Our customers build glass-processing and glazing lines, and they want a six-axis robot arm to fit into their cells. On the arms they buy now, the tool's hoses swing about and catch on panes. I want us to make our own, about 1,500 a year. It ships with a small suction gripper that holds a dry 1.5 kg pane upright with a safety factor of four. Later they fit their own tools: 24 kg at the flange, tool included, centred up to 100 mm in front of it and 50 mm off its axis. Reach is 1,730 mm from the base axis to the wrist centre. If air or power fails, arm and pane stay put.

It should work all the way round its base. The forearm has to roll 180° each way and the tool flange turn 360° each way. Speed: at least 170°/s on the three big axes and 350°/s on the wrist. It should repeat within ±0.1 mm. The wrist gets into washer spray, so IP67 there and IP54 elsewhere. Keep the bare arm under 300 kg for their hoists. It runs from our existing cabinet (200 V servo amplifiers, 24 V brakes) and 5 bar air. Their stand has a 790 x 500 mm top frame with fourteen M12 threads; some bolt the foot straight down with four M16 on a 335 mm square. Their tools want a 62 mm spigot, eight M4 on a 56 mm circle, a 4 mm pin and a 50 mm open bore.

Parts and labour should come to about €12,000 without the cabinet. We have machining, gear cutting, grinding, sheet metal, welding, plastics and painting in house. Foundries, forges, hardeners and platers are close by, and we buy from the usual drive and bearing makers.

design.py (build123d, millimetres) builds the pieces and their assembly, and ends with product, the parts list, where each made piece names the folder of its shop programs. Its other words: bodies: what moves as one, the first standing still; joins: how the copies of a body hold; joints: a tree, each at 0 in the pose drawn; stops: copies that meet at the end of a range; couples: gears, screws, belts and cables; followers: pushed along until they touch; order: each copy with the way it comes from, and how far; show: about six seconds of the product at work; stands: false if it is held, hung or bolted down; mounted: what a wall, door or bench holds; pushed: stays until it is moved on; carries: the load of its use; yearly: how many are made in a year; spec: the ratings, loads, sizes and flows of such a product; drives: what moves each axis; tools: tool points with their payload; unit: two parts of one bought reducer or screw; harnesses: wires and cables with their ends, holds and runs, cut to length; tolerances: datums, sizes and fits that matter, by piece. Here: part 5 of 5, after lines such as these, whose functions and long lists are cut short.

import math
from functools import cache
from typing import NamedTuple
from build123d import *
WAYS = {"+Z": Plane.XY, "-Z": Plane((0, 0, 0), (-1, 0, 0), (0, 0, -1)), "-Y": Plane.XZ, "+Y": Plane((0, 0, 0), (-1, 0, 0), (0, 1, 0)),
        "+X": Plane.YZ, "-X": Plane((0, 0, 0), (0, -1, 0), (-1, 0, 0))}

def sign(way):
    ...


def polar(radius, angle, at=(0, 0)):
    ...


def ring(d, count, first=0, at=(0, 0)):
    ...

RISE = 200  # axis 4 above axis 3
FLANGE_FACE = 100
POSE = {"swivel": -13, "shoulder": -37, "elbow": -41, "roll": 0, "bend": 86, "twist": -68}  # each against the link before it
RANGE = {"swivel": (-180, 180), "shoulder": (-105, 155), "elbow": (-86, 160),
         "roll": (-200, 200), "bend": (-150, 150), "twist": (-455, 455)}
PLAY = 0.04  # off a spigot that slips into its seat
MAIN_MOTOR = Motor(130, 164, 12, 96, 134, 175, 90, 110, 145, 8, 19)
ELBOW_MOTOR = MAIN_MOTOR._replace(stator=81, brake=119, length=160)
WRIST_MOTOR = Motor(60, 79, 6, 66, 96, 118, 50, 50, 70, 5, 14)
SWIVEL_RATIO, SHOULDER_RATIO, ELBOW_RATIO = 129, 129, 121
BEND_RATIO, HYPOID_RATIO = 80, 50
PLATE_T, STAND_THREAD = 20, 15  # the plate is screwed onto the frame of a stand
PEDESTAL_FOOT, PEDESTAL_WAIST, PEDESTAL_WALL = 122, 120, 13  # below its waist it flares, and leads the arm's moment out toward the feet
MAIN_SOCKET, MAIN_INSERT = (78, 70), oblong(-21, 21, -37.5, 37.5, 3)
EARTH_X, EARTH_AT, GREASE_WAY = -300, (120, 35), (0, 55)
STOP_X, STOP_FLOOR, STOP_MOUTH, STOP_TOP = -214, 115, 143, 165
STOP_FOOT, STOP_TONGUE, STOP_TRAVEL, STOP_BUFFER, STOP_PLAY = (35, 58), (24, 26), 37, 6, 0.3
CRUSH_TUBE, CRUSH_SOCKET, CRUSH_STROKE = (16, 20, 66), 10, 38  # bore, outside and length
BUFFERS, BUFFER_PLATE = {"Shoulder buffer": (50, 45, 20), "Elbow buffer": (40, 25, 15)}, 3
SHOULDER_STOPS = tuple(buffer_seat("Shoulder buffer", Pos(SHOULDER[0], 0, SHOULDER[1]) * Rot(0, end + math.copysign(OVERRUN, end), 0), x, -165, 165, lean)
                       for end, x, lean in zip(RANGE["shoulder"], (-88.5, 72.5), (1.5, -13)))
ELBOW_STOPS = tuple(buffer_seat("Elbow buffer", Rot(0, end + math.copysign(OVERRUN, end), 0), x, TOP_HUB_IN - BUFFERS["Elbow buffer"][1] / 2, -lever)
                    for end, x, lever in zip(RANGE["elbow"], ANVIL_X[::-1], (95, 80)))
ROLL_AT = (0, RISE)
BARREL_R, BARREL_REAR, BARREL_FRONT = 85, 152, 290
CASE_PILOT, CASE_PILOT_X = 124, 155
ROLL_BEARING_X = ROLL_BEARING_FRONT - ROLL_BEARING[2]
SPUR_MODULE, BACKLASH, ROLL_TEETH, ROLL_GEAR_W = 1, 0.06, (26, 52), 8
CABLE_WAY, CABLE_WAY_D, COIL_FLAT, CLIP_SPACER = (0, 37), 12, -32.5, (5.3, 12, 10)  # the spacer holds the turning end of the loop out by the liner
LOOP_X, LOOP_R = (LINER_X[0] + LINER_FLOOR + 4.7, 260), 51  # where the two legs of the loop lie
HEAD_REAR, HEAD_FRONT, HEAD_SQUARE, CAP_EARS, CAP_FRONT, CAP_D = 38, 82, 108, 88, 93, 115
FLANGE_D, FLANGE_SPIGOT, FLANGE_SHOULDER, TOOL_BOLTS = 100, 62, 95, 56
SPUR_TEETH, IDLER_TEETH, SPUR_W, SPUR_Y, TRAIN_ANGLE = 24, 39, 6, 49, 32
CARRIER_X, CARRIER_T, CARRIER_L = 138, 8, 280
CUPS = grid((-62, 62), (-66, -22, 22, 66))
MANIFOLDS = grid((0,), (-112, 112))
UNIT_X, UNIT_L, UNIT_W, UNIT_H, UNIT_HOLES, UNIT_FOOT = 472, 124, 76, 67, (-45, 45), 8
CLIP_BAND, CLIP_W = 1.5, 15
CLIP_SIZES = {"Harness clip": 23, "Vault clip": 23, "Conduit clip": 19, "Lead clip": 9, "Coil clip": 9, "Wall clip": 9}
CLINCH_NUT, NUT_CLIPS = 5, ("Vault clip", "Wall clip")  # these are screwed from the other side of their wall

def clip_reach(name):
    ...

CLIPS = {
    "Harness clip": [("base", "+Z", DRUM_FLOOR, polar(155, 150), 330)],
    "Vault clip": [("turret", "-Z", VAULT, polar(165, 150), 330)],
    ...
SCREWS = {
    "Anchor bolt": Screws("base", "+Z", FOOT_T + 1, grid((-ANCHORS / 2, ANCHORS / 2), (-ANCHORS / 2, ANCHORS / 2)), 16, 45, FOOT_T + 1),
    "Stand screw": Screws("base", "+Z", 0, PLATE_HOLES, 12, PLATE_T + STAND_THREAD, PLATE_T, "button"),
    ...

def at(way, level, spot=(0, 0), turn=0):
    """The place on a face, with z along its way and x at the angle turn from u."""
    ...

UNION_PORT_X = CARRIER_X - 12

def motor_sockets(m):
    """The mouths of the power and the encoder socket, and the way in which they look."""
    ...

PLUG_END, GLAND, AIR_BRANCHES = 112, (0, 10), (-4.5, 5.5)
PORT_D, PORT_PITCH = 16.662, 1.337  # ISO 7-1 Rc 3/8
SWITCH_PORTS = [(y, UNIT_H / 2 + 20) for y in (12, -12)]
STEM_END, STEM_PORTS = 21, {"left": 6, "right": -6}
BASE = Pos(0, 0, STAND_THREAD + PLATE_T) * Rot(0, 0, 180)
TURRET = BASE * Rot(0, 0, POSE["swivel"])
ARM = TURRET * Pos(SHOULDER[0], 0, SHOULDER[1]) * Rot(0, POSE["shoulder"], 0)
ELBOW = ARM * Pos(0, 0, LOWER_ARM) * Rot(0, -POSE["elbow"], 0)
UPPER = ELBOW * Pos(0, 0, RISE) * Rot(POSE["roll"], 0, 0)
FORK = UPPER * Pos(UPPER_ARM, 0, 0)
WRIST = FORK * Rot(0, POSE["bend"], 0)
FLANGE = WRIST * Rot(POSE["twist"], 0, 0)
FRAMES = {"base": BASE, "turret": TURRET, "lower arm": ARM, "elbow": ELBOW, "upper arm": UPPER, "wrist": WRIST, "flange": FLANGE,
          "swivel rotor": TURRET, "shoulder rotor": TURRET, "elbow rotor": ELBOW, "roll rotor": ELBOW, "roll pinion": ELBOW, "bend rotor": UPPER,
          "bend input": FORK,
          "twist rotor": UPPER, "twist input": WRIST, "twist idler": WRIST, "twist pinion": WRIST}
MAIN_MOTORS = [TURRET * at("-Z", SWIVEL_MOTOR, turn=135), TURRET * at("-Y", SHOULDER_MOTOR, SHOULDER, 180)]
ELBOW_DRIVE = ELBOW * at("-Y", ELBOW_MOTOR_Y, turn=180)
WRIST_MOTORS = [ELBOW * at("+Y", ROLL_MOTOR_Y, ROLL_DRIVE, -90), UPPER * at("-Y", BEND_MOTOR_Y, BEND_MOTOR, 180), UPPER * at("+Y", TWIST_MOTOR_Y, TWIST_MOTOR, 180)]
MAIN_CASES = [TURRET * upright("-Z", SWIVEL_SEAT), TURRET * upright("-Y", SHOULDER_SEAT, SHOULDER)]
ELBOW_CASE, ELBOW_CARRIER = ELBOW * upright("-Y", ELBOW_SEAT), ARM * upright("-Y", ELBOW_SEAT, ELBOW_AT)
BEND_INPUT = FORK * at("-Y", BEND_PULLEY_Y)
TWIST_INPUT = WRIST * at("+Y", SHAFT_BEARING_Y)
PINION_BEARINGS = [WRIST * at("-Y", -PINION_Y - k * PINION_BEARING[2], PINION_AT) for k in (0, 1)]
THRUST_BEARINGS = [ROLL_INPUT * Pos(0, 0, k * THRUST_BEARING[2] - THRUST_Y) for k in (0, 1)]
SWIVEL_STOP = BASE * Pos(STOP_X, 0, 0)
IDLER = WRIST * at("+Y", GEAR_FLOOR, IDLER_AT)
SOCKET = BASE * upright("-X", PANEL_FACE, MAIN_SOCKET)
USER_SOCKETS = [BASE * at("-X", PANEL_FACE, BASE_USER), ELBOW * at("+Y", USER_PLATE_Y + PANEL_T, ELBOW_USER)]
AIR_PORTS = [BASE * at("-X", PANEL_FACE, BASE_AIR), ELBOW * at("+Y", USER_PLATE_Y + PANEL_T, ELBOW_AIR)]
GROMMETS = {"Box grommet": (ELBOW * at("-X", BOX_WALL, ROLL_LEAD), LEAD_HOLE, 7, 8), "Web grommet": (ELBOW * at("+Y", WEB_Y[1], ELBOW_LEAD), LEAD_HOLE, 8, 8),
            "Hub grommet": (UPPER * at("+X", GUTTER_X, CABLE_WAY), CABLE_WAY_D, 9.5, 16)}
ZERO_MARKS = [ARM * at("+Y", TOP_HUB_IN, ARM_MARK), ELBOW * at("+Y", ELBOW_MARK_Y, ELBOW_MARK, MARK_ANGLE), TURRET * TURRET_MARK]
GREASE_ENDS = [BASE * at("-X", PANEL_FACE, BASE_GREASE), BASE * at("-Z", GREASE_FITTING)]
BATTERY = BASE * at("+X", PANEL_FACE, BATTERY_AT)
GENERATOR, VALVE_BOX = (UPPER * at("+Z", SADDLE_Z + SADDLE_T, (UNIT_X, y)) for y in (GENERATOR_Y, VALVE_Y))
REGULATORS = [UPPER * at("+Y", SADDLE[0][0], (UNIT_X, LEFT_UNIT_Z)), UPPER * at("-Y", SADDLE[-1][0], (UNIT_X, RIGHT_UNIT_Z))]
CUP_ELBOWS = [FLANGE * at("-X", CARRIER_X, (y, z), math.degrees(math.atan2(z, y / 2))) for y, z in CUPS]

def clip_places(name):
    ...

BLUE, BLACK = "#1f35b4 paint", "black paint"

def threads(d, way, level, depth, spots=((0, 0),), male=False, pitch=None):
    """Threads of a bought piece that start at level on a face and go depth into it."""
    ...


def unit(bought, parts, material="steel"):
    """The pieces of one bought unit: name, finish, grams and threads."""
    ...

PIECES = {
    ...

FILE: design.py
    "Dowel": {"bought": "ISO2338 4x12"}, "Anchor washer": {"bought": "ISO7089 M16"}, "Socket nut": {"bought": "ISO4032 M4"},
    **{name: {"bought": f"P-clip {d} mm, band {CLIP_W} wide, rubber-lined steel, M5", "material": "steel", "finish": "zinc steel"}
       for name, d in CLIP_SIZES.items()},
    **{name: {"bought": f"P-clip {CLIP_SIZES[name]} mm, band {CLIP_W} wide, rubber-lined steel, with clinch nut M5", "material": "steel", "finish": "zinc steel",
              "threads": threads(5, "-Z", 2 * CLIP_BAND, CLINCH_NUT, [(clip_reach(name), 0)])} for name in NUT_CLIPS},
    **{name: {"bought": "stop buffer {} x {} x {}, urethane 90 Shore A on a steel plate, for two M5".format(*size), "material": "TPU", "finish": "black rubber",
              "grams": grams} for (name, size), grams in zip(BUFFERS.items(), (95, 35))},
    "Swivel buffer": {"bought": f"push-in stem buffer {CRUSH_TUBE[1]} x {STOP_BUFFER} for a hole of {CRUSH_TUBE[0]}, urethane rubber 95 Shore A", "material": "rubber", "finish": "black rubber"},
    **unit("heavy-duty modular panel socket 400 V, 12 contacts of 40 A, 30 of 16 A, 30 in screened modules, and earth", [("Main socket", "#85878a paint", 260)], "aluminium"),
    **unit("heavy-duty modular hood plug 400 V with lever and screening gland, 72 contacts and earth", [("Main plug", "#85878a paint", 480)], "aluminium"),
    **unit("circular socket with cap, shell size 20, 17 contacts", [("User socket", BLACK, 55)], "aluminium"),
    **unit("bulkhead air fitting M20x1, Rc 3/8 to tubes of 6 and 4",
           [("Air inlet", "nickel", 45, threads(20, "+Z", 0, 10, male=True, pitch=1) + threads(PORT_D, "+Z", 9, 9, pitch=PORT_PITCH))], "brass"),
    **unit("bulkhead air fitting M20x1 with plug", [("Air outlet", "nickel", 50, threads(20, "+Z", 0, 10, male=True, pitch=1))], "brass"),
    **unit("bulkhead grease nipple M8x1 for a tube of 6", [("Grease nipple", "zinc steel", 10, threads(8, "+Z", 0, 16, male=True, pitch=1))]),
    **unit("panel nut M8x1", [("Grease nipple nut", "zinc steel", 2, threads(8, "+Z", 4, 4, pitch=1))]),
    **unit("straight tube fitting M10 for a tube of 6", [("Grease fitting", "nickel", 18, threads(10, "+Z", 0, 10, male=True))], "brass"),
    **unit("panel nut M20x1", [("Air port nut", "nickel", 6, threads(20, "+Z", 4, 4, pitch=1))], "brass"),
    **unit("encoder battery pack, primary lithium 3.6 V 5 Ah, fused, in its holder",
           [("Battery pack", "black plastic", 60, threads(3, "-Z", 0, 8, ring(44, 2)))], "ABS"),
    **unit("solenoid valve box 24 V 2 W, with two M8 ports that loop through to the regulator units", [("Valve box", "#c9c5c0 paint", 600)], "aluminium"),
    **unit("multi-stage vacuum generator, two ports", [("Generator body", "#d8d4d0 paint", 600), ("Generator silencer", "black plastic", 30)], "aluminium"),
    **unit("vacuum regulator unit with filter, non-return valve, reservoir 0.2 l, vacuum switch 24 V and normally closed release valve 24 V 1 W",
           [("Regulator body", "#3c3634 paint", 500), ("Regulator head", "#c9c5c0 paint", 80), ("Regulator filter", "black plastic", 30)], "aluminium"),
    **unit("two-way rotary union for vacuum, long stem", [("Union body", "aluminium", 60, threads(10, "+X", CARRIER_X + 7, 7, male=True)), ("Union stem", "steel", 90)]),
    **unit("push-in manifold, one inlet and four outlets of 4", [("Manifold", "black plastic", 30)], "PBT"),
    **unit("push-in elbow M5, 4 mm tube, swivelling", [("Cup elbow", "nickel", 6, threads(5, "+Z", 0, 3.5, male=True))], "brass"),
    **unit("vacuum suction cup 20 mm, flat, nitrile, on a stem with M5 male", [("Suction cup", "black rubber", 10, threads(5, "+Z", 0, 4, male=True))],
           "brass"),
}


def copies(*names):
    """Copy names: a set of screws stands for all of them, (name, numbers) for those copies, and a bare name for its first."""
    found = []
    for name in names:
        name, *numbers = name if isinstance(name, tuple) else (name, *range(1, len(SCREWS[name].spots) * len(SCREWS[name].places) + 1 if name in SCREWS else 2))
        found += [f"{name}-{k}" for k in numbers]
    return found


def motor_case(name, k=1):
    return [(f"{name} motor {part}", k) for part in ("stator", "winding", "brake", "encoder")]


def motor(name, k=1):
    return [*motor_case(name, k), (f"{name} motor rotor", k)]


def carrier(name, k=1):
    return [(f"{name} reducer carrier", k), (f"{name} reducer disc", 2 * k - 1, 2 * k), (f"{name} reducer crank", 3 * k - 2, 3 * k - 1, 3 * k)]


def bearing(name, k=1):
    return [(f"{name} bearing outer", k), (f"{name} bearing inner", k)]


ALL_CUPS = tuple(range(1, len(CUPS) + 1))
MEMBERS = {
    "base": ["Floor plate", "Base"], "swivel stop": ["Swivel stop", ("Crush tube", 1, 2), ("Swivel buffer", 1, 2)],
    "turret": ["Turret", "Tray cover", "Side cover", ("Shoulder buffer", 1, 2), *motor_case("Main", 1), *motor_case("Main", 2), ("Main reducer case", 1, 2),
               ("Main case O-ring", 1, 2), ("Motor O-ring", 1, 2), "Vault clip", "Conduit clip", ("Zero mark", 3)],
    "lower arm": ["Lower arm", "Arm cover", "Zero mark", *carrier("Main", 2), *carrier("Elbow"), ("Main carrier O-ring", 2),
                  "Elbow carrier O-ring", ("Conduit clip", 2, 3)],
    "elbow": ["Elbow housing", "Cable cover", "User plate", "Gear case", "Bore liner", "Roll cap", *motor_case("Elbow"), *motor_case("Wrist"),
              "Elbow reducer case", "Elbow case O-ring", ("Motor O-ring", 3), "Motor cover", "Retainer", ("Dowel", 3, 4), "Roll motor O-ring", "Gear case O-ring",
              "Roll bearing outer", "Tail bearing outer", ("Thrust bearing outer", 1, 2), "Roll seal", "Tail seal", ("User socket", 2), "Air outlet",
              ("Air port nut", 2), ("Conduit clip", 4), "Wall clip", "Lead clip", "Box grommet", "Web grommet", "Entry grommet", ("Zero mark", 2), ("Elbow buffer", 1, 2),
              "Chamber seal", "Tail keeper", "Loop liner"],
    "upper arm": ["Upper arm", "Roll shaft", "Clamp ring", "Right cover", "Left cover", ("Motor plate", 1, 2), *motor_case("Wrist", 2), *motor_case("Wrist", 3),
                  "Roll ring", "Ring shim", ("Dowel", 8, 9, 10), "Bend sleeve", "Input bearing outer", "Input circlip", "Bend seal",
                  "Bend reducer flexspline", "Bend belt", "Twist belt", "Roll bearing inner", "Tail bearing inner", "Fork bearing outer", "Fork keeper", "Fork seal",
                  ("Lead clip", 2, 3), "Coil clip", "Clip spacer", "Hub grommet", "Saddle", "Valve box",
                  "Generator body", "Generator silencer", ("Regulator body", 1, 2), ("Regulator head", 1, 2), ("Regulator filter", 1, 2)],
    "wrist": ["Wrist body", "Gear cover", "Trunnion", "Flange cap", "Idler pin", "Bend reducer case", "Flange bearing outer", "Fork bearing inner",
              "Shaft bearing outer", "Nose bearing outer", ("Pinion bearing outer", 1, 2), "Pinion cap", "Steady bearing outer", "Stub bearing outer", "Idler bearing inner",
              "Flange seal", "Tube seal", "Twist seal", "Wrist O-ring", "Pinion O-ring", ("Dowel", 1, 2), "Union stem", "Torque arm"],
    "flange": ["Tool flange", "Hypoid ring", ("Ring shim", 2), "Flange bearing inner", ("Dowel", 5, 6, 7), "Adapter", "Cup carrier", ("Long bar", 1, 2),
               ("End bar", 1, 2), "Union body", ("Manifold", 1, 2), ("Cup elbow", *ALL_CUPS), ("Suction cup", *ALL_CUPS)],
    "swivel rotor": ["Main motor rotor", "Main input gear"], "shoulder rotor": [("Main motor rotor", 2), ("Main input gear", 2)],
    "elbow rotor": ["Elbow motor rotor", "Elbow input gear"],
    "roll pinion": ["Roll pinion", "Roll gear", ("Thrust bearing inner", 1, 2)], "roll rotor": ["Wrist motor rotor", "Motor gear"],
    "bend input": ["Bend shaft", "Bend wave generator", ("Pulley", 2), "Input bearing inner", "Stub bearing inner"],
    "bend rotor": [("Wrist motor rotor", 2), "Pulley"],
    "twist pinion": ["Hypoid pinion", "Pinion gear", ("Pinion bearing inner", 1, 2), "Steady bearing inner", "Pinion nut"],
    "twist idler": ["Idler gear", "Idler bearing outer"],
    "twist input": ["Twist shaft", "Shaft bearing inner", "Nose bearing inner", ("Pulley", 4)], "twist rotor": [("Wrist motor rotor", 3), ("Pulley", 3)]}
DOWEL_SEATS = ["Wrist body"] * 2 + ["Gear case"] * 2 + ["Tool flange"] * 3 + ["Roll shaft"] * 3
PRESSED = [("Box grommet", "Elbow housing"), ("Web grommet", "Elbow housing"), ("Entry grommet", "Cable cover"), ("Hub grommet", "Upper arm"),
           ("Roll seal", "Roll cap"), ("Tail seal", "Gear case"), ("Flange seal", "Flange cap"), ("Tube seal", "Wrist body"), ("Bend seal", "Bend sleeve"),
           ("Chamber seal", "Elbow housing"), ("Twist seal", "Trunnion"), ("Fork seal", "Upper arm"), ("Loop liner", "Elbow housing"),
           ("Tail bearing outer", "Elbow housing"), ("Fork bearing outer", "Upper arm"), ("Input bearing outer", "Bend sleeve"),
           ("Stub bearing inner", "Bend wave generator"), ("Shaft bearing outer", "Trunnion"), ("Nose bearing inner", "Twist shaft"),
           ("Steady bearing inner", "Hypoid pinion"), ("Pinion gear", "Hypoid pinion"), ("Idler bearing outer", "Idler gear"), ("Idler pin", "Wrist body"),
           *[(("Swivel buffer", k), ("Crush tube", k)) for k in (1, 2)],
           *[(("Dowel", k), seat) for k, seat in enumerate(DOWEL_SEATS, 1)]]


def point(frame, *xyz):
    return [round(v, 3) for v in (frame * Pos(*xyz)).position]


def toward(frame, way):
    xyz = WAYS[way].z_dir if isinstance(way, str) else Vector(way).normalized()
    return [round(v, 6) for v in (frame * Pos(xyz)).position - frame.position]


def hinge(name, on, moves, place, way):
    joint = {"name": name, "type": "hinge", "on": on, "moves": moves, "at": point(place, 0, 0, 0), "axis": toward(place, way)}
    return joint | ({"range": [end - POSE[name] for end in RANGE[name]]} if name in RANGE else {})


def put(frame, way, *names, travel=60):
    return {"put": list(names) if names[0][0] == "@" else copies(*names), "from": toward(frame, way), "travel": travel}


def lead(frame, moves, name):
    return {"put": [name] if name[0] == "@" else copies(name), "path": [[length * v for v in toward(frame, way)] for way, length in moves]}


def drive_in(*names):
    return [put(FRAMES[SCREWS[name].link], SCREWS[name].way, name, travel=SCREWS[name].length + 4) for name in names]


def group(name, *steps):
    return {"group": name, "steps": [{"put": steps[0]["put"]}, *steps[1:]]}


def clip_on(name, k, screw):
    link, way, *_ = CLIPS[name][k - 1]
    return [put(FRAMES[link], way, (name, k), travel=6), *drive_in(screw)]


def buffers_on(name, frame, places):
    return [step for k, place in enumerate(places, 1)
            for step in (put(frame * place, "+Z", (name, k), travel=20), put(frame * place, "+Z", (f"{name} screw", 2 * k - 1, 2 * k), travel=32))]


ORDER = [
    group("turret", put(TURRET, "+Z", "Turret"), put(TURRET, "-Z", "Main case O-ring"), put(TURRET, "-Z", "Main reducer case", *carrier("Main"), travel=90),
          put(TURRET, "-Z", "Main carrier O-ring"), *buffers_on("Shoulder buffer", TURRET, SHOULDER_STOPS),
          put(ZERO_MARKS[2], "+Z", ("Zero mark", 3)), put(ZERO_MARKS[2], "+Z", "Turret mark screw"),
          *drive_in("Swivel case screw", "Turret grease plug", "Cheek grease plug")),
    group("swivel stop", put(BASE, "+Z", "Swivel stop"),
          *[put(BASE, way, (name, k)) for name in ("Crush tube", "Swivel buffer") for k, way in ((1, "-Y"), (2, "+Y"))]),
    group("foot", put(BASE, "+Z", "Base"), put(BASE, "+Z", "Battery board", travel=70), put(BASE, "+Z", "@swivel stop"),
          put(BASE, "+Z", "Stop keeper"), *drive_in("Board screw", "Keeper screw"),
          put(BASE, "+Z", "@turret"), *drive_in("Swivel carrier screw"), put(BASE, "-Z", "Grease fitting")),
    {"put": copies("Floor plate")}, *drive_in("Stand screw"), put(BASE, "+Z", "@foot"),
    *[lead(BASE, [("+Z", 55), (way, 150)], (name, *pair)) for name in ("Anchor washer", "Anchor bolt") for way, pair in (("-Y", (1, 3)), ("+Y", (2, 4)))],
    put(TURRET, "-Y", ("Main case O-ring", 2)), put(TURRET, "-Y", ("Main reducer case", 2), *carrier("Main", 2), travel=90), *drive_in("Shoulder case screw"),
    group("shoulder motor", put(TURRET, "+Y", *motor("Main", 2)), put(TURRET, "-Y", ("Main input gear", 2), ("Motor O-ring", 2)),
          *drive_in("Shoulder gear screw")),
    put(TURRET, "+Y", "@shoulder motor"), *drive_in("Shoulder motor screw"),
    group("swivel motor", put(TURRET, "+Z", *motor("Main")), put(TURRET, "-Z", "Main input gear", "Motor O-ring"), *drive_in("Swivel gear screw")),
    lead(TURRET, [("+Z", 16), ("+Y", 28), ("+Z", 400)], "@swivel motor"), lead(TURRET, [("+Z", 100), ((0, 1, 10), 320)], "Swivel motor screw"),
    put(ARM, "-Y", ("Main carrier O-ring", 2)),
    group("lower arm", put(ARM, "-Y", "Lower arm"), put(ARM, "+Y", "Zero mark"), *drive_in("Arm mark screw")),
    put(ARM, "-Y", "@lower arm"), *drive_in("Shoulder carrier screw", "Low hub grease plug"),
    group("roll cap", put(UPPER, "+X", "Roll cap"), put(UPPER, "+X", "Roll seal")),
    # The wrist harness is clipped to the roll shaft on the bench; its tail is drawn out through the liner's entry as the shaft goes in.
    group("roll shaft", put(UPPER, "+X", "Roll shaft"), put(UPPER, "-X", "@roll cap", travel=240), put(UPPER, "-X", *bearing("Roll"), travel=230),
          put(UPPER, "-X", "Clamp ring", travel=220),
          *drive_in("Clamp ring screw"), put(UPPER, "+X", ("Dowel", 8)), put(UPPER, "-X", ("Dowel", 9, 10)),
          put(UPPER, "-Y", "Clip spacer"), *clip_on("Coil clip", 1, "Coil clip screw")),
    group("roll pinion", put(ELBOW, "-Y", "Roll pinion"), put(ELBOW, "-Y", *bearing("Thrust")), put(ELBOW, "-Y", *bearing("Thrust", 2))),
    group("gear case", put(ELBOW, "-Y", "Gear case"), put(ELBOW, "-Y", "@roll pinion", travel=80), put(ELBOW, "-Y", "Retainer"), *drive_in("Retainer screw"),
          put(ELBOW, "-Y", "Roll gear", ("Dowel", 3, 4)), *drive_in("Roll gear screw"), put(ELBOW, "-Y", "Motor cover"), *drive_in("Motor cover screw")),
    group("roll motor", put(ELBOW, "-Y", *motor("Wrist")), put(ELBOW, "+Y", "Motor gear", "Roll motor O-ring"), *drive_in("Roll rotor screw")),
    group("elbow", put(ELBOW, "+Y", "Elbow housing"), put(ELBOW, "-X", "Box grommet"), put(ELBOW, "+Y", "Web grommet"),
          put(ELBOW, "-X", "Chamber seal"), put(ELBOW, "+X", "Loop liner", travel=130), *buffers_on("Elbow buffer", ELBOW, ELBOW_STOPS),
          put(ELBOW, "-Y", "Elbow case O-ring"),
          put(ELBOW, "-Y", "Elbow reducer case", *carrier("Elbow")), put(ELBOW, "-Y", "Elbow carrier O-ring"),
          put(ELBOW, "+Y", ("Zero mark", 2), travel=90), *drive_in("Elbow mark screw", "Elbow case screw", "Elbow grease plug"),
          put(UPPER, "+X", "@roll shaft", travel=230), *drive_in("Roll cap screw"), put(UPPER, "-X", *bearing("Tail"), travel=100),
          put(UPPER, "-X", "Tail keeper", travel=100), *drive_in("Tail keeper screw"),
          put(UPPER, "-X", "Ring shim"), put(UPPER, "-X", "Roll ring"), put(UPPER, "-X", "Roll ring screw", travel=70),
          put(ELBOW, "-X", "Gear case O-ring", travel=90), put(ELBOW, "-X", "@gear case", travel=90),
          *drive_in("Gear case screw", "Roll grease plug", "Roll filler plug"),
          put(ELBOW, "-X", "Tail seal"), put(ELBOW, "-X", "Bore liner"), *drive_in("Liner screw"),
          put(ELBOW, "-Y", "@roll motor"), *drive_in("Roll motor screw")),
    put(ELBOW, "+Y", "@elbow"), *drive_in("Elbow carrier screw", "Top hub grease plug"),
    group("elbow motor", put(ELBOW, "+Y", *motor("Elbow")), put(ELBOW, "-Y", "Elbow input gear", ("Motor O-ring", 3)), *drive_in("Elbow gear screw")),
    put(ELBOW, "+Y", "@elbow motor", travel=110), *drive_in("Elbow motor screw"),
    group("upper arm", put(UPPER, "+X", "Upper arm"), lead(UPPER, [("+X", 60), ("+Z", 35), ("-Y", 120)], "Hub grommet"), put(UPPER, "+Y", "Fork seal"),
          put(UPPER, "+Y", *bearing("Fork")), put(UPPER, "+Y", "Fork keeper"), *drive_in("Fork keeper screw")),
    put(UPPER, "+X", "@upper arm"), lead(UPPER, [("+X", 33), ("-Z", 120), ("+Y", 300)], "Hub screw"),
    *[lead(UPPER, [("-Z", 80), ("+Y", 300)], name) for name in (("Lead clip", 2), "Keel clip screw")], *clip_on("Lead clip", 3, "Fork clip screw"),
    lead(ELBOW, [("+X", 10), ("-Y", 80)], "Wall clip"), *drive_in("Wall clip screw"),
    group("flange cap", put(WRIST, "+X", "Flange cap"), put(WRIST, "+X", "Flange seal")),
    group("flange", put(WRIST, "+X", "Tool flange"), put(WRIST, "+X", ("Dowel", 5)),
          put(WRIST, "-X", "@flange cap"), put(WRIST, "-X", *bearing("Flange")), put(WRIST, "-X", ("Dowel", 6, 7)),
          put(WRIST, "-X", ("Ring shim", 2)), put(WRIST, "-X", "Hypoid ring"), *drive_in("Ring gear screw")),
    group("pinion", put(WRIST, "+Y", "Hypoid pinion"), put(WRIST, "+Y", *bearing("Steady")), put(WRIST, "+Y", "Pinion gear")),
    group("bend reducer", put(WRIST, "-Y", "Bend reducer case", "Bend reducer flexspline", "Bend wave generator"), put(WRIST, "+Y", *bearing("Stub"))),
    group("idler", put(WRIST, "+Y", "Idler gear"), put(WRIST, "+Y", *bearing("Idler")), put(WRIST, "+Y", "Idler pin")),
    group("wrist", put(WRIST, "+X", "Wrist body"), put(WRIST, "+X", "Tube seal", "Wrist O-ring"), put(WRIST, "+Y", "@pinion", travel=130),
          put(WRIST, "-Y", *bearing("Pinion")), put(WRIST, "-Y", *bearing("Pinion", 2)), put(WRIST, "-Y", "Pinion nut", "Pinion O-ring"),
          put(WRIST, "-Y", "Pinion cap"), *drive_in("Pinion cap screw"), put(WRIST, "+Y", "@idler"), put(WRIST, "+Y", ("Dowel", 1, 2)),
          put(WRIST, "+Y", "Gear cover"), put(WRIST, "+X", "@flange"), put(WRIST, "-Y", "@bend reducer"),
          *drive_in("Gear cover screw", "Flange cap screw", "Bend case screw", "Wrist grease plug", "Wrist filler plug")),
    group("bend sleeve", put(UPPER, "+Y", "Bend sleeve"), put(UPPER, "+Y", *bearing("Input")), put(UPPER, "+Y", "Input circlip"),
          put(UPPER, "+Y", "Bend seal"), put(UPPER, "+Y", "Bend shaft")),
    put(UPPER, "+X", "@wrist", travel=140), put(UPPER, "-Y", "@bend sleeve"), *drive_in("Bend output screw"),
    group("trunnion", put(WRIST, "+Y", "Trunnion"), put(WRIST, "-Y", *bearing("Shaft")), put(WRIST, "-Y", "Twist seal"),
          put(WRIST, "-Y", "Twist shaft"), put(WRIST, "-Y", *bearing("Nose"))),
    put(WRIST, "+Y", "@trunnion"), *drive_in("Trunnion screw"),
    group("bend motor", put(UPPER, "-Y", *motor("Wrist", 2)), put(UPPER, "-Y", "Motor plate"), put(UPPER, "-Y", "Pulley"),
          *drive_in("Bend motor screw", "Bend rotor screw")),
    group("twist motor", put(UPPER, "+Y", *motor("Wrist", 3)), put(UPPER, "+Y", ("Motor plate", 2)), put(UPPER, "+Y", ("Pulley", 3)),
          *drive_in("Twist motor screw", "Twist rotor screw")),
    put(UPPER, "-Y", "@bend motor", travel=150), put(UPPER, "+Y", "@twist motor", travel=150), put(UPPER, "-Y", ("Pulley", 2)),
    put(UPPER, "+Y", ("Pulley", 4)),
    # Each endless belt goes on together with its second pulley, while its motor is slid forward
    *drive_in("Bend shaft screw", "Twist shaft screw"), {"put": copies("Bend belt", "Twist belt"), "in_place": "wound"},
    *drive_in("Bend plate screw", "Twist plate screw"),
    # The clips are closed round the harness on the bench and go in with it, down through the turret's window; it is changed the same way, with the robot standing.
    lead(BASE, [("+Z", 30), ("-X", 260)], "Harness clip"), lead(BASE, [("+Z", 45), ("-X", 260)], "Base clip screw"),
    lead(TURRET, [("-Z", 4), ((-1, -4, 0), 90), ("+Z", 160)], "Vault clip"), put(TURRET, "+Z", "Vault clip screw", "Turret earth screw", travel=420),
    *drive_in("Earth screw", "Arm earth screw", "Elbow earth screw", "Bay earth screw"),
    lead(TURRET, [("-Y", 3), ("+Z", 45), ("-Y", 200)], "Conduit clip"), *drive_in("Tray clip screw"),
    *clip_on("Conduit clip", 2, "Low clip screw"), *clip_on("Conduit clip", 3, "Top clip screw"), *clip_on("Conduit clip", 4, "Box clip screw"),
    *clip_on("Lead clip", 1, "Lug clip screw"),
    group("panel", put(BASE, "-X", "Connector panel"), put(BASE, "-X", "Main socket", "User socket", "Air inlet", "Grease nipple", "Spare cover"),
          *drive_in("Socket screw", "Base user screw", "Spare cover screw"), put(BASE, "+X", "Air port nut", "Grease nipple nut", ("Socket nut", 1, 2, 3, 4))),
    put(BASE, "-X", "@panel"), *drive_in("Panel screw"),
    group("battery", put(BASE, "-X", "Battery cover"), put(BASE, "+X", "Battery pack"), *drive_in("Battery screw")), put(BASE, "-X", "@battery"),
    *drive_in("Battery cover screw"),
    group("user plate", put(ELBOW, "+Y", "User plate"), put(ELBOW, "+Y", ("User socket", 2), "Air outlet"), put(ELBOW, "-Y", ("Air port nut", 2)),
          *drive_in("Elbow user screw")),
    put(ELBOW, "+Y", "@user plate"), put(BASE, "+Z", "Board lid"), put(TURRET, "+Z", "Tray cover", travel=15), put(TURRET, "-Y", "Side cover"),
    put(ARM, "-Y", "Arm cover"),
    put(ELBOW, "-Y", "Entry grommet"), put(ELBOW, "-Y", "Cable cover"), put(UPPER, "-Y", "Right cover"), put(UPPER, "+Y", "Left cover"),
    *drive_in("User plate screw", "Lid screw", "Tray cover screw", "Side cover screw", "Arm cover screw", "Cable cover screw", "Right cover screw",
              "Left cover screw"),
    put(BASE, "-X", "Main plug"),
    put(UPPER, "+Z", "Saddle", travel=160), *drive_in("Saddle screw"), put(UPPER, "+Z", "Valve box"), put(UPPER, "+Z", "Generator body", "Generator silencer"),
    put(UPPER, "+Y", "Regulator body", "Regulator head", "Regulator filter"),
    put(UPPER, "-Y", ("Regulator body", 2), ("Regulator head", 2), ("Regulator filter", 2)),
    *drive_in("Top unit screw", "Left unit screw", "Right unit screw"),
    put(FLANGE, "+X", "Adapter"), *drive_in("Tool screw"),
    group("gripper", put(FLANGE, "+X", "Cup carrier"), put(FLANGE, "+X", ("Long bar", 1, 2)), put(FLANGE, "+X", ("End bar", 1, 2)),
          *drive_in("Carrier screw", "Front bar screw", "Rear bar screw"),
          put(FLANGE, "-X", "Union body", "Union stem"), put(FLANGE, "-X", ("Manifold", 1, 2), ("Cup elbow", *ALL_CUPS)), *drive_in("Manifold screw"),
          put(FLANGE, "+X", ("Suction cup", *ALL_CUPS))),
    put(FLANGE, "+X", "@gripper", travel=130), *drive_in("Adapter screw"), put(WRIST, "+Z", "Torque arm", travel=70), *drive_in("Torque arm screw")]


# ---------------------------------------------------------------- wiring
# Supply rails, all from the controller's cabinet, whose stop circuit cuts the amplifiers and drops the brakes:
#   200 V three-phase from six servo amplifiers (17, 17, 8 and three times 2.8 A; 2.5 times that for seconds) and 24 V 3 A for the brakes,
#   by the robot cable's screened power core and contacts 1 to 36 of the main socket;
#   5 V 1 A, a data pair and a screen for each encoder, by a screened core and screened modules of their own, contacts 37 to 66;
#   24 V 0.3 A, two valve outputs and two vacuum inputs for the tool, by contacts 67 to 72;
#   earth by contact 73 to a screw of its own in the base, from there by 2.5 mm2 to a screw in each link, and by each motor's lead. The cabinet holds the fuses.
# The fused battery pack gives 3.6 V 1 mA through the battery board, which keeps each encoder's count.
# Air at 5 bar: inlet, valve box, generator (30 l a minute), and then two circuits, each of regulator unit, rotary union, manifold and four cups.
# Each regulator unit has its non-return valve, reservoir and vacuum switch on the cups' side, so the pane stays held when air or 24 V fail; RELEASE vents both.
# At 0.8 bar of vacuum the lips of 17 hold 145 N of pull, and 72 N along the glass: four times an upright pane of 1.8 kg. The 24 kg are the flange's rating.
def end(frame, on, by, xyz, out, **more):
    return {"on": on, "by": by, "at": point(frame, *xyz), "out": toward(frame, out),
            **{key: toward(frame, v) if key in ("exit", "row") else v for key, v in more.items()}}


def held(name, k):
    place = clip_places(name)[k - 1]
    return {"by": f"{name}-{k}", "at": point(place, 0, 0, CLIP_SIZES[name] / 2 + CLIP_BAND), "along": toward(place, "+Y")}


def breakout(frame, xyz, along):
    return {"at": point(frame, *xyz), "along": toward(frame, along)}


def in_grommet(name):
    return {"by": f"{name}-1", **breakout(GROMMETS[name][0], (0, 0, -3), "+Z")}


def via(frame, *points):
    return [point(frame, *xyz) for xyz in points]


def run(cover, *stops):
    return {"via": list(stops), "cover": cover}


def motor_ends(axis, name, k, m, place):
    """All are sealed round plugs with a cable grip; those of the wrist motors are put on after their leads are threaded."""
    power, encoder, out = motor_sockets(m)
    if m is WRIST_MOTOR:
        return {f"{key}{axis}": end(place, f"{name} motor encoder-{k}", plug, xyz, out, fitted_in_place=True)
                for key, xyz, plug in (("m", power, "push-pull 6"), ("e", encoder, "M8 8"))}
    return {f"m{axis}": end(place, f"{name} motor brake-{k}", "M23 6" if m is MAIN_MOTOR else "M17 7", power, out, **PLUG_EXITS[axis][0]),
            f"e{axis}": end(place, f"{name} motor encoder-{k}", "M12 8", encoder, out, **PLUG_EXITS[axis][1])}


def earth_end(name, out):
    s = SCREWS[name]
    return end(FRAMES[s.link], f"{name}-1", "ring M5", at(s.way, s.level - sign(s.way) * s.grip, s.spots[0]).position, out, row=s.way)


def motor_wires(axis, start, finish):
    """start, finish: a plug and the number of its contacts that come before these."""
    gauge, amps, brake = MOTOR_LEADS[axis - 1]
    leads = [*[(phase, gauge, colour, amps) for phase, colour in zip("UVW", ("red", "white", "blue"))], ("PE", gauge, "green-yellow", 0),
             ("BRAKE+", "AWG24", "yellow", brake), ("BRAKE-", "AWG24", "black", brake)]
    return [[net if net == "PE" else f"{net}{axis}", *(f"{plug}.{before + pin}" for plug, before in (start, finish)), f"{size} PTFE {colour}", load]
            for pin, (net, size, colour, load) in enumerate(leads, 1)]


def battery_wires(axis, start, finish):
    return [[net, *(f"{plug}.{before + pin}" for plug, before in (start, finish)), f"AWG26 PTFE {colour}", 0.001]
            for pin, (net, colour) in enumerate(((f"BAT{axis}", "orange"), ("GND", "grey")), 1)]


def earth_wires(*pins):
    return [["PE", start, finish, "2.5 mm2 PTFE green-yellow", 0] for start, finish in zip(pins, pins[1:])]


def signal_cable(kind, d, nets, start, finish):
    return {"kind": kind, "d": d, "from": start[0], "to": finish[0],
            "cores": [[net, str(start[1] + pin), str(finish[1] + pin), "clear" if net == "SCREEN" else colour, 0.15]
                      for pin, (net, colour) in enumerate(zip(nets, ("brown", "white", "blue", "black", "grey", "pink")), 1)]}


def encoder_cable(axis, start, finish):
    return signal_cable("4x0.14 screened robot cable, twisted pairs", 3.2, ("+5V", "0V", f"DATA{axis}+", f"DATA{axis}-", "SCREEN"), start, finish)


def leads_to(axis):
    """Where the body's harness ends for a motor's power, encoder and battery leads; those of the wrist end at two plug pairs in the cable box."""
    if axis < 5:
        return (f"m{axis}", 0), (f"e{axis}", 0), (f"e{axis}", 5)
    return ("power", 6 * (axis - 5)), ("signals", 7 * (axis - 5)), ("signals", 7 * (axis - 5) + 5)


def hose(name, d, colour, start, finish, way, **more):
    return {"name": name, "ends": {"a": start, "b": finish}, "runs": [["a", *way, "b"]], **more,
            "cables": [{"kind": f"{colour} PU hose", "d": d, "from": "a", "to": "b"}]}


def unit_port(place, on, y, by="fitting"):
    return end(place, on, by, (UNIT_L / 2 + 4, y, UNIT_H / 2), "+X")


def switch_cable(k, *way):
    return {"name": f"Vacuum switch {k}", "runs": [["a", *way, "b"]],
            "ends": {"a": end(VALVE_BOX, "Valve box-1", "M8 4", (UNIT_L / 2 + 4, *SWITCH_PORTS[k - 1]), "+X", keyed="numbered sleeve"),
                     "b": unit_port(REGULATORS[k - 1], f"Regulator body-{k}", 0, "M8 4") | {"keyed": "numbered sleeve"}},
            "cables": [signal_cable("4x0.25 black sensor cable", 4.5, ("+24V", "RELEASE", "0V", f"VACUUM{k}"), ("a", 0), ("b", 0))]}


def cup_tube(k):
    y, z = CUPS[k]
    side, block, far = math.copysign(1, y), int(z > 0), abs(z) < 40
    x, row = CARRIER_X - (28 if far else 16), MANIFOLDS[block][1]
    bow = [(x - 6, side * 60, row), (x - 4, side * 125, 0.8 * row)] if far else [(x, side * 50, 1.1 * row), (x + 3, side * 85, 1.05 * row)]
    return hose(f"Cup tube {k + 1}", 4, "green", end(FLANGE, f"Manifold-{block + 1}", "fitting", (x, side * 14, row), (0, side, 0)),
                end(CUP_ELBOWS[k], f"Cup elbow-{k + 1}", "fitting", (17, 0, 10.5), "+X"), [215 if far else 130, *via(FLANGE, *bow)])


PLUG_EXITS = {1: ({"exit": "+Z"}, {"exit": "+X"}), 2: ({}, {}), 3: ({"exit": (-2, 1, 0), "fitted_in_place": True}, {"exit": "-X", "fitted_in_place": True})}

MOTORS = [("Main", 1, MAIN_MOTOR, MAIN_MOTORS[0]), ("Main", 2, MAIN_MOTOR, MAIN_MOTORS[1]), ("Elbow", 1, ELBOW_MOTOR, ELBOW_DRIVE),
          *[("Wrist", k, WRIST_MOTOR, place) for k, place in enumerate(WRIST_MOTORS, 1)]]
MOTOR_LEADS = [*[("4 mm2", 17, 0.8)] * 2, ("AWG16", 8, 0.5), *[("AWG20", 2.8, 0.3)] * 3]  # gauge, motor amps, brake amps
EARTHS = {"earth": ("Earth screw", "+Z"), "turret earth": ("Turret earth screw", (-1, 1, 0)), "arm earth": ("Arm earth screw", "+Z"),
          "elbow earth": ("Elbow earth screw", (-1, 0, -2))}
INLINE = {"power": ("Mini-Fit 2x6", (257, -135, 198)), "signals": ("Micro-Fit 2x7", (258, -135, 226))}
SWIVEL_LOOP = via(BASE, *[(*polar(158, a), z) for a, z in ((120, 38), (90, 38), (55, 38), (25, 60), (15, 116), (25, 173), (55, 195), (85, 195), (112, 195))])
# The wrist harness lies in its liner as a U: one leg rests on the floor, the other turns with the roll shaft, and the bend rolls between them at half that speed.
ROLL_LOOP = via(ELBOW, *[(x, *polar(LOOP_R - 0.5, angle, ROLL_AT))
                         for x, angle in ((LOOP_X[0], 239), (LOOP_X[0], 298), (195, 329), (222, 342), (250, 329), (LOOP_X[1], 298), (LOOP_X[1], 239))])
BODY_HARNESS = {
    "name": "Body", "after": "Lug clip screw-1",
    "ends": {"main": end(SOCKET, "Connector panel-1", "heavy-duty 73", (0, 0, -18), "-Z", drawn="Main socket-1", amps=40, keyed="coding pins"),
             **{f"user{k}": end(place, on, "M23 17", (0, 0, -14), "-Z", drawn=f"User socket-{k}", fitted_in_place=True)
                for k, (on, place) in enumerate(zip(("Connector panel-1", "User plate-1"), USER_SOCKETS), 1)},
             **{key: end(AIR_PORTS[0], "Air inlet-1", "fitting", (x, 0, -18), "-Z") for key, x in zip(("air1", "tool inlet"), AIR_BRANCHES)},
             "air2": end(AIR_PORTS[1], "Air outlet-1", "fitting", (0, 0, -18), "-Z"),
             **{key: earth_end(*screw) for key, screw in EARTHS.items()},
             "board": {"board": "Battery board-1", "ref": "J3"},
             "valve": unit_port(VALVE_BOX, "Valve box-1", 0, "M8 6"), "tool air": unit_port(VALVE_BOX, "Valve box-1", -24),
             **{key: value for axis, m in enumerate(MOTORS[:4], 1) for key, value in motor_ends(axis, *m).items()},
             **{key: end(ELBOW, "Elbow housing-1", *plug, "-Y", row="+Z", mates=f"Wrist.{key}") for key, plug in INLINE.items()}},
    "holds": {"box": breakout(BASE, (-200, 15, 48), "+X"), "floor": held("Harness clip", 1), "vault": held("Vault clip", 1),
              "deck": breakout(TURRET, (-100, 88, 262), (3, 1, 0)),
              **{f"conduit{k}": held("Conduit clip", k) for k in (1, 2, 3, 4)}, "web": breakout(ELBOW, (196, -41, 108), (-1, 0, -2)),
              "outlet": in_grommet("Web grommet"), "wall": in_grommet("Box grommet"),
              "lug": held("Lead clip", 1), "keel": held("Lead clip", 2)},
    "runs": [run("ties", "main", 130, "box"), ["user1", 110, "box"], ["air1", 125, "box"], ["tool inlet", 128, "box"],
             ["earth", 195, *via(BASE, (-280, 115, 80), (-245, 45, 55)), "box"],
             run("sleeve", "board", 310, *via(BASE, (-280, 50, 190), (-284, -25, 165), (-275, -28, 100)), "box"), ["box", 96, "floor"],
             run("sleeve", "floor", 790, *SWIVEL_LOOP, "vault"),
             run("sleeve", "vault", 270, *via(TURRET, (-162, 10, 200), (-165, -15, 232), (-155, 30, 262)), "deck"),
             *[run("sleeve", "deck", length, *via(TURRET, *points), key) for key, length, points in (
                 ("m1", 165, [(-35, 98, 280)]), ("e1", 220, [(-62, 108, 300), (-55, 112, 380)]), ("m2", 315, [(20, 108, 268), (66, 100, 350)]),
                 ("e2", 355, [(30, 114, 266), (92, 125, 360)]))],
             run("sleeve", "vault", 510, *via(TURRET, (-160, -10, 200), (-140, -85, 235), (-90, -165, 245), (-20, -212, 240), (45, -216, 245)), "conduit1"),
             run("sleeve", "conduit1", 490, *via(TURRET, (112, -245, 490)), "conduit2", 285, "conduit3", 515, *via(ARM, (-25, -205, 720)),
                 *via(ELBOW, (70, -180, 70)), "conduit4"),
             run("ties", "conduit4", 220, *via(ELBOW, (232, -135, 200), (228, -80, 175), (210, -44, 138)), "web"),
             ["web", 110, *via(ELBOW, (172, -22, 66)), "user2"],
             ["web", 145, *via(ELBOW, (160, -38, 55), (143, -10, 30)), "air2"], run("sleeve", "web", 160, *via(ELBOW, (160, -36, 72), (115, -20, 56)), "outlet"),
             run("sleeve", "outlet", 280, *via(ELBOW, (95, 68, 25), (55, 78, -55), (-10, 79, -72)), "m3"),
             run("sleeve", "outlet", 260, *via(ELBOW, (95, 78, 32), (62, 104, -30), (10, 118, -55)), "e3"),
             run("sleeve", "conduit4", 150, *via(ELBOW, (228, -150, 185), (215, -125, 152)), "wall"),
             run("sleeve", "wall", 80, *via(ELBOW, (124, -135, 156)), "m4"), run("sleeve", "wall", 95, *via(ELBOW, (110, -135, 156)), "e4"),
             ["conduit4", 85, *via(ELBOW, (240, -168, 195)), "power"], ["conduit4", 105, *via(ELBOW, (243, -170, 212)), "signals"],
             ["deck", 170, *via(TURRET, (-80, 70, 275), (-95, 0, 272)), "turret earth"], ["conduit2", 105, *via(ARM, (-32, -215, 290)), "arm earth"],
             ["conduit4", 95, *via(ELBOW, (228, -165, 204)), "elbow earth"],
             ["conduit3", 530, *via(ELBOW, (25, -235, -120), (-90, -175, -105), (-133, -70, -35)), "lug"],
             ["lug", 750, *via(ELBOW, (-80, -25, 160), (60, 0, 195)), *via(UPPER, (200, 0, 0), (400, 0, 0)), "keel"],
             *[["keel", length, *via(UPPER, (625, -18, 50), (630, -25, 125)), key] for key, length in (("valve", 245), ("tool air", 270))]],
    "wires": [*[wire for axis in range(1, 7) for wire in (*motor_wires(axis, ("main", 6 * axis - 6), leads_to(axis)[0]),
                                                          *battery_wires(axis, ("board", 2 * axis - 2), leads_to(axis)[2]))],
              *earth_wires("main.73", *[f"{key}.1" for key in EARTHS])],
    "cables": [*[encoder_cable(axis, ("main", 5 * axis + 31), leads_to(axis)[1]) for axis in range(1, 7)],
               signal_cable("6x0.14 robot cable", 5, ("+24V", "VALVE", "0V", "RELEASE", "VACUUM1", "VACUUM2"), ("main", 66), ("valve", 0)),
               {"kind": "17x0.14 robot cable", "d": 7, "from": "user1", "to": "user2",
                "cores": [[f"USER{k}", str(k), str(k), "grey", 0.5] for k in range(1, 18)]},
               {"kind": "PU hose", "d": 6, "from": "air1", "to": "air2"}, {"kind": "black PU hose", "d": 4, "from": "tool inlet", "to": "tool air"}]}
WRIST_HARNESS = {
    "name": "Wrist", "after": "Wall clip screw-1",
    "ends": {**{key: end(ELBOW, "Elbow housing-1", *plug, "+Y", row="+Z", mates=f"Body.{key}") for key, plug in INLINE.items()},
             "elbow earth": earth_end("Elbow earth screw", "-X"), "bay earth": earth_end("Bay earth screw", "+X"),
             **{key: value for axis, m in enumerate(MOTORS[4:], 5) for key, value in motor_ends(axis, *m).items()}},
    "holds": {"wall": held("Wall clip", 1), "liner": {"tie": "Loop liner-1", **breakout(ELBOW, (LOOP_X[0], -LOOP_R, RISE), "+Z")},
              "coil": held("Coil clip", 1), "gutter": in_grommet("Hub grommet")},
    "runs": [["power", 135, *via(ELBOW, (240, -105, 210), (196, -137, 230)), "wall"], ["signals", 130, *via(ELBOW, (238, -107, 230), (197, -138, 235)), "wall"],
             ["elbow earth", 95, *via(ELBOW, (195, -146, 244)), "wall"],
             run("sleeve", "wall", 84, *via(ELBOW, (181, -64, 226)), "liner", 330, *ROLL_LOOP,
                 "coil", 140, *via(UPPER, (252, -38, 28), (248, -18, 40), (256, -3, 39), (272, *CABLE_WAY), (300, *CABLE_WAY)), "gutter"),
             ["gutter", 100, *via(UPPER, (352, -20, 55), (358, -48, 68)), "bay earth"],
             *[run("sleeve", "gutter", length, *via(UPPER, (352, 18, 50), (356, 32, z - 6)), key) for key, length, z in (("m6", 95, 70), ("e6", 125, 84))],
             *[run("sleeve", "gutter", length, *via(UPPER, (425, 0, 38), (448, -22, 53), (456, -32, z)), key) for key, length, z in (("m5", 215, 80), ("e5", 205, 64))]],
    "wires": [*[wire for axis in (5, 6) for wire in (*motor_wires(axis, leads_to(axis)[0], (f"m{axis}", 0)), *battery_wires(axis, leads_to(axis)[2], (f"e{axis}", 5)))],
              *earth_wires("elbow earth.1", "bay earth.1")],
    "cables": [encoder_cable(axis, leads_to(axis)[1], (f"e{axis}", 0)) for axis in (5, 6)]}
HARNESSES = [
    BODY_HARNESS, WRIST_HARNESS,
    {"name": "Battery", "after": "Lug clip screw-1",
     "ends": {"pack": end(BATTERY, "Battery pack-1", "lead", (20, 0, 24), "+Z"), "board": {"board": "Battery board-1", "ref": "J1"}},
     "runs": [["pack", 250, *via(BASE, (-265, -52, 80), (-288, -42, 150), (-285, 0, 188)), "board"]],
     "wires": [["PACK1", "pack.1", "board.1", "AWG24 red", 0.01], ["GND", "pack.2", "board.2", "AWG24 black", 0.01]]},
    {"name": "Robot cable", "ends": {"plug": end(SOCKET, "Main socket-1", "heavy-duty 73", (*GLAND, PLUG_END), "+Z", drawn="Main plug-1", amps=40,
                                                 keyed="coding pins"),
                                     "cabinet": {"by": "open", "at": point(BASE, -680, MAIN_SOCKET[0] + 110, 14 - PLATE_T), "out": toward(BASE, (1, -1, 0))}},
     "runs": [["plug", 305, "cabinet"]],
     "cables": [{"kind": "ready-made hybrid cable to the controller, power and signals each in a braid of their own", "d": 26, "from": "plug",
                 "to": "cabinet", "amps": 17}]},
    hose("Grease line", 6, "white", end(GREASE_ENDS[0], "Grease nipple-1", "fitting", (0, 0, -16), "-Z"),
         end(GREASE_ENDS[1], "Grease fitting-1", "fitting", (0, 0, 16), "+Z"),
         [395, *via(BASE, (-262, -100, 96), (-200, -35, 62), (-PEDESTAL_FOOT, *GREASE_WAY), (-25, 0, 64))], after="Grease fitting-1"),
    hose("Generator feed", 6, "black", unit_port(VALVE_BOX, "Valve box-1", 24), unit_port(GENERATOR, "Generator body-1", 0),
         [130, *via(UPPER, (580, 20, 175))]),
    hose("Left vacuum feed", 6, "black", unit_port(GENERATOR, "Generator body-1", 24), unit_port(REGULATORS[0], "Regulator body-1", -24),
         [140, *via(UPPER, (585, 106, 126))]),
    hose("Right vacuum feed", 6, "black", unit_port(GENERATOR, "Generator body-1", -24), unit_port(REGULATORS[1], "Regulator body-2", -24),
         [350, *via(UPPER, (585, -5, 135), (600, -125, 110), (600, -150, 30))]),
    switch_cable(1, 290, *via(UPPER, (612, 25, 195), (618, 125, 140))), switch_cable(2, 265, *via(UPPER, (610, -95, 170), (620, -135, 80))),
    {"name": "Wrist vacuum", "ends": {"left": unit_port(REGULATORS[0], "Regulator body-1", 24), "right": unit_port(REGULATORS[1], "Regulator body-2", 24),
                                      **{f"{side} stem": end(WRIST, "Union stem-1", "fitting", (STEM_END, y, 0), "-X") for side, y in STEM_PORTS.items()}},
     "holds": {"fork": held("Lead clip", 3), "split": breakout(WRIST, (STEM_END - 30, 0, 0), "+X")},
     "runs": [["left", 240, *via(UPPER, (590, 125, 80), (603, 60, 125)), "fork"], ["right", 250, *via(UPPER, (588, -112, 80), (603, -45, 122)), "fork"],
              ["fork", 325, *via(UPPER, (650, 8, 15), (715, 0, 45), (765, 0, 75)), "split"], *[["split", 31, f"{side} stem"] for side in STEM_PORTS]],
     "cables": [{"kind": "black PU hose", "d": 4, "from": side, "to": f"{side} stem"} for side in STEM_PORTS]},
    *[hose(f"Manifold feed {k}", 6, "green", end(FLANGE, "Union body-1", "fitting", (UNION_PORT_X, 0, 19 * side), (0, 0, side)),
           end(FLANGE, f"Manifold-{k}", "fitting", (UNION_PORT_X - 10, 0, 100 * side), (0, 0, -side)), [84], after="Manifold screw-1")
      for k, side in ((1, -1), (2, 1))],
    *[cup_tube(k) for k in range(len(CUPS))]]

product = {
    "name": "Six-axis handling robot, 24 kg, 1730 mm reach, with a suction gripper",
    "yearly": 1500,
    "pieces": PIECES,
    "bodies": {body: copies(*members, *[name for name, s in SCREWS.items() if s.link == body]) for body, members in MEMBERS.items()},
    # The plug is held by its locking lever, which springs over the socket's pegs
    "joins": [[*copies(*pair), "press"] for pair in PRESSED] + [["Main plug-1", "Main socket-1", "snap"]]
             + [[f"Crush tube-{k}", "Swivel stop-1", "glue"] for k in (1, 2)],
    "joints": [
        hinge("swivel", "base", "turret", MAIN_CASES[0], "-Z"), hinge("shoulder", "turret", "lower arm", MAIN_CASES[1], "-Z"),
        hinge("elbow", "lower arm", "elbow", ELBOW_CASE, "+Z"),
        hinge("roll", "elbow", "upper arm", UPPER * Pos(ROLL_BEARING_X, 0, 0), "+X"), hinge("bend", "upper arm", "wrist", FORK, "+Y"),
        hinge("twist", "wrist", "flange", WRIST * Pos(HEAD_FRONT, 0, 0), "+X"),
        *[hinge(name, on, name, place, way) for name, on, place, way in (
            ("swivel rotor", "turret", MAIN_MOTORS[0], "-Z"), ("shoulder rotor", "turret", MAIN_MOTORS[1], "-Z"), ("elbow rotor", "elbow", ELBOW_DRIVE, "+Z"),
            ("roll pinion", "elbow", THRUST_BEARINGS[0], "+Z"), ("roll rotor", "elbow", WRIST_MOTORS[0], "+Z"), ("bend input", "upper arm", BEND_INPUT, "-Z"),
            ("bend rotor", "upper arm", WRIST_MOTORS[1], "-Z"),
            ("twist pinion", "wrist", PINION_BEARINGS[0], "-Z"), ("twist idler", "wrist", IDLER, "+Z"),
            ("twist input", "wrist", TWIST_INPUT, "+Z"),
            ("twist rotor", "upper arm", WRIST_MOTORS[2], "+Z"))],
        {"name": "swivel stop", "type": "slide", "on": "base", "moves": "swivel stop", "at": point(SWIVEL_STOP, 0, 0, STOP_FLOOR), "axis": toward(BASE, "+Y"),
         "range": [-STOP_TRAVEL, STOP_TRAVEL]}],
    "stops": [{"joint": "swivel stop", "at": side * STOP_TRAVEL, "between": copies(("Swivel buffer", k), "Base")} for k, side in ((1, -1), (2, 1))],
    "followers": [{"joint": "swivel stop", "between": copies("Swivel stop", "Turret"), "pushed": True}],
    "couples": [
        {"follows": "swivel rotor", "drive": "swivel", "ratio": -SWIVEL_RATIO, "between": copies("Main input gear", "Main reducer crank"), "unit": True},
        {"follows": "shoulder rotor", "drive": "shoulder", "ratio": SHOULDER_RATIO, "between": copies(("Main input gear", 2), ("Main reducer crank", 4)),
         "unit": True},
        {"follows": "elbow rotor", "drive": "elbow", "ratio": -ELBOW_RATIO, "between": copies("Elbow input gear", "Elbow reducer crank"), "unit": True},
        {"follows": "roll pinion", "drive": "roll", "ratio": HYPOID_RATIO, "between": copies("Roll pinion", "Roll ring")},
        {"follows": "roll rotor", "drive": "roll pinion", "ratio": ROLL_TEETH[1] / ROLL_TEETH[0], "between": copies("Motor gear", "Roll gear")},
        {"follows": "bend input", "drive": "bend", "ratio": BEND_RATIO + 1, "between": copies("Bend wave generator", "Bend reducer case"), "unit": True},
        {"follows": "bend rotor", "drive": "bend input", "between": copies(("Pulley", 1, 2)), "belt": "Bend belt-1"},
        {"follows": "twist pinion", "drive": "twist", "ratio": HYPOID_RATIO, "between": copies("Hypoid pinion", "Hypoid ring")},
        {"follows": "twist idler", "drive": "twist pinion", "ratio": -SPUR_TEETH / IDLER_TEETH, "between": copies("Idler gear", "Pinion gear")},
        {"follows": "twist input", "drive": "twist idler", "ratio": -IDLER_TEETH / SPUR_TEETH, "between": copies("Twist shaft", "Idler gear")},
        {"follows": "twist rotor", "drive": "twist input", "between": copies(("Pulley", 3, 4)), "belt": "Twist belt-1"}],
    # Each rating is the lesser of motor x ratio x efficiency (cycloidal 0.85, strain wave 0.7, hypoid train 0.55) and the reducer's own.
    "drives": [{"joint": joint, "by": copies((f"{name} motor stator", k), (f"{name} motor rotor", k)), "rated": rated, "peak": peak, "speed": speed,
                "brake": True, **more}
               for joint, name, k, rated, peak, speed, more in (
                   ("swivel", "Main", 1, 1225, 3060, 197, {}), ("shoulder", "Main", 2, 1225, 3060, 190, {}), ("elbow", "Elbow", 1, 555, 1460, 210, {}),
                   ("roll", "Wrist", 1, 56, 125, 366, {}), ("bend", "Wrist", 2, 60, 96, 410, {}), ("twist", "Wrist", 3, 35, 80, 620, {"with": "bend"}))],
    "tools": [{"on": "Tool flange-1", "at": point(FLANGE, FLANGE_FACE, 0, 0), "payload_kg": 24}],
    # The gear case's spigot and its seat are finished to a gauge; so is the roll bearing's seat, which is drawn at the middle of H7.
    "tolerances": {"Elbow housing": {"features": [{"at": [CASE_PILOT_X - 1.5, CASE_PILOT / 2, RISE], "size": "H7"},
                                                  {"at": [BARREL_FRONT - 5, *ROLL_AT], "size": "JS7"}]},
                   "Gear case": {"features": [{"at": [CASE_PILOT_X - 1.5, (CASE_PILOT - PLAY) / 2, RISE], "size": "h7"}]}},
    "order": ORDER,
    "harnesses": HARNESSES,
    "show": [{"move": {"shoulder": 62, "elbow": 22, "bend": -40}, "seconds": 1.3},
             {"move": {"swivel": 75, "shoulder": 35, "elbow": 35, "bend": 0, "twist": 90}, "seconds": 1.4},
             {"move": {"roll": 50, "bend": -60, "twist": 200}, "seconds": 1},
             {"move": {"swivel": 30, "roll": -50, "bend": -155, "twist": 360}, "seconds": 1.4},
             {"move": {name: 0 for name in POSE}, "seconds": 1.6}],
    # The shoulder's last 30-odd degrees reach below the foot: they are for a robot on a stand or a ceiling, and on this plate the controller bars them.
    # It also keeps this wide gripper off the upper arm and the turret.
    "stands": False, "mounted": copies("Floor plate", "Stand screw"),
    "carries": [{"on": ["Tool flange-1"], "newtons": 235}],
    "spec": {"grams": 268000 + 61000 + 8000,  # the robot, and as estimates its floor plate and its tool
             "mates": [["Tool flange-1", f"PCD {TOOL_BOLTS}"]],
             "flows": [{"of": "air", "bar": 5, "in": point(AIR_PORTS[0], 0, 0, 7), "out": point(AIR_PORTS[0], x, 0, -16), "bore": 2} for x in AIR_BRANCHES]},
}
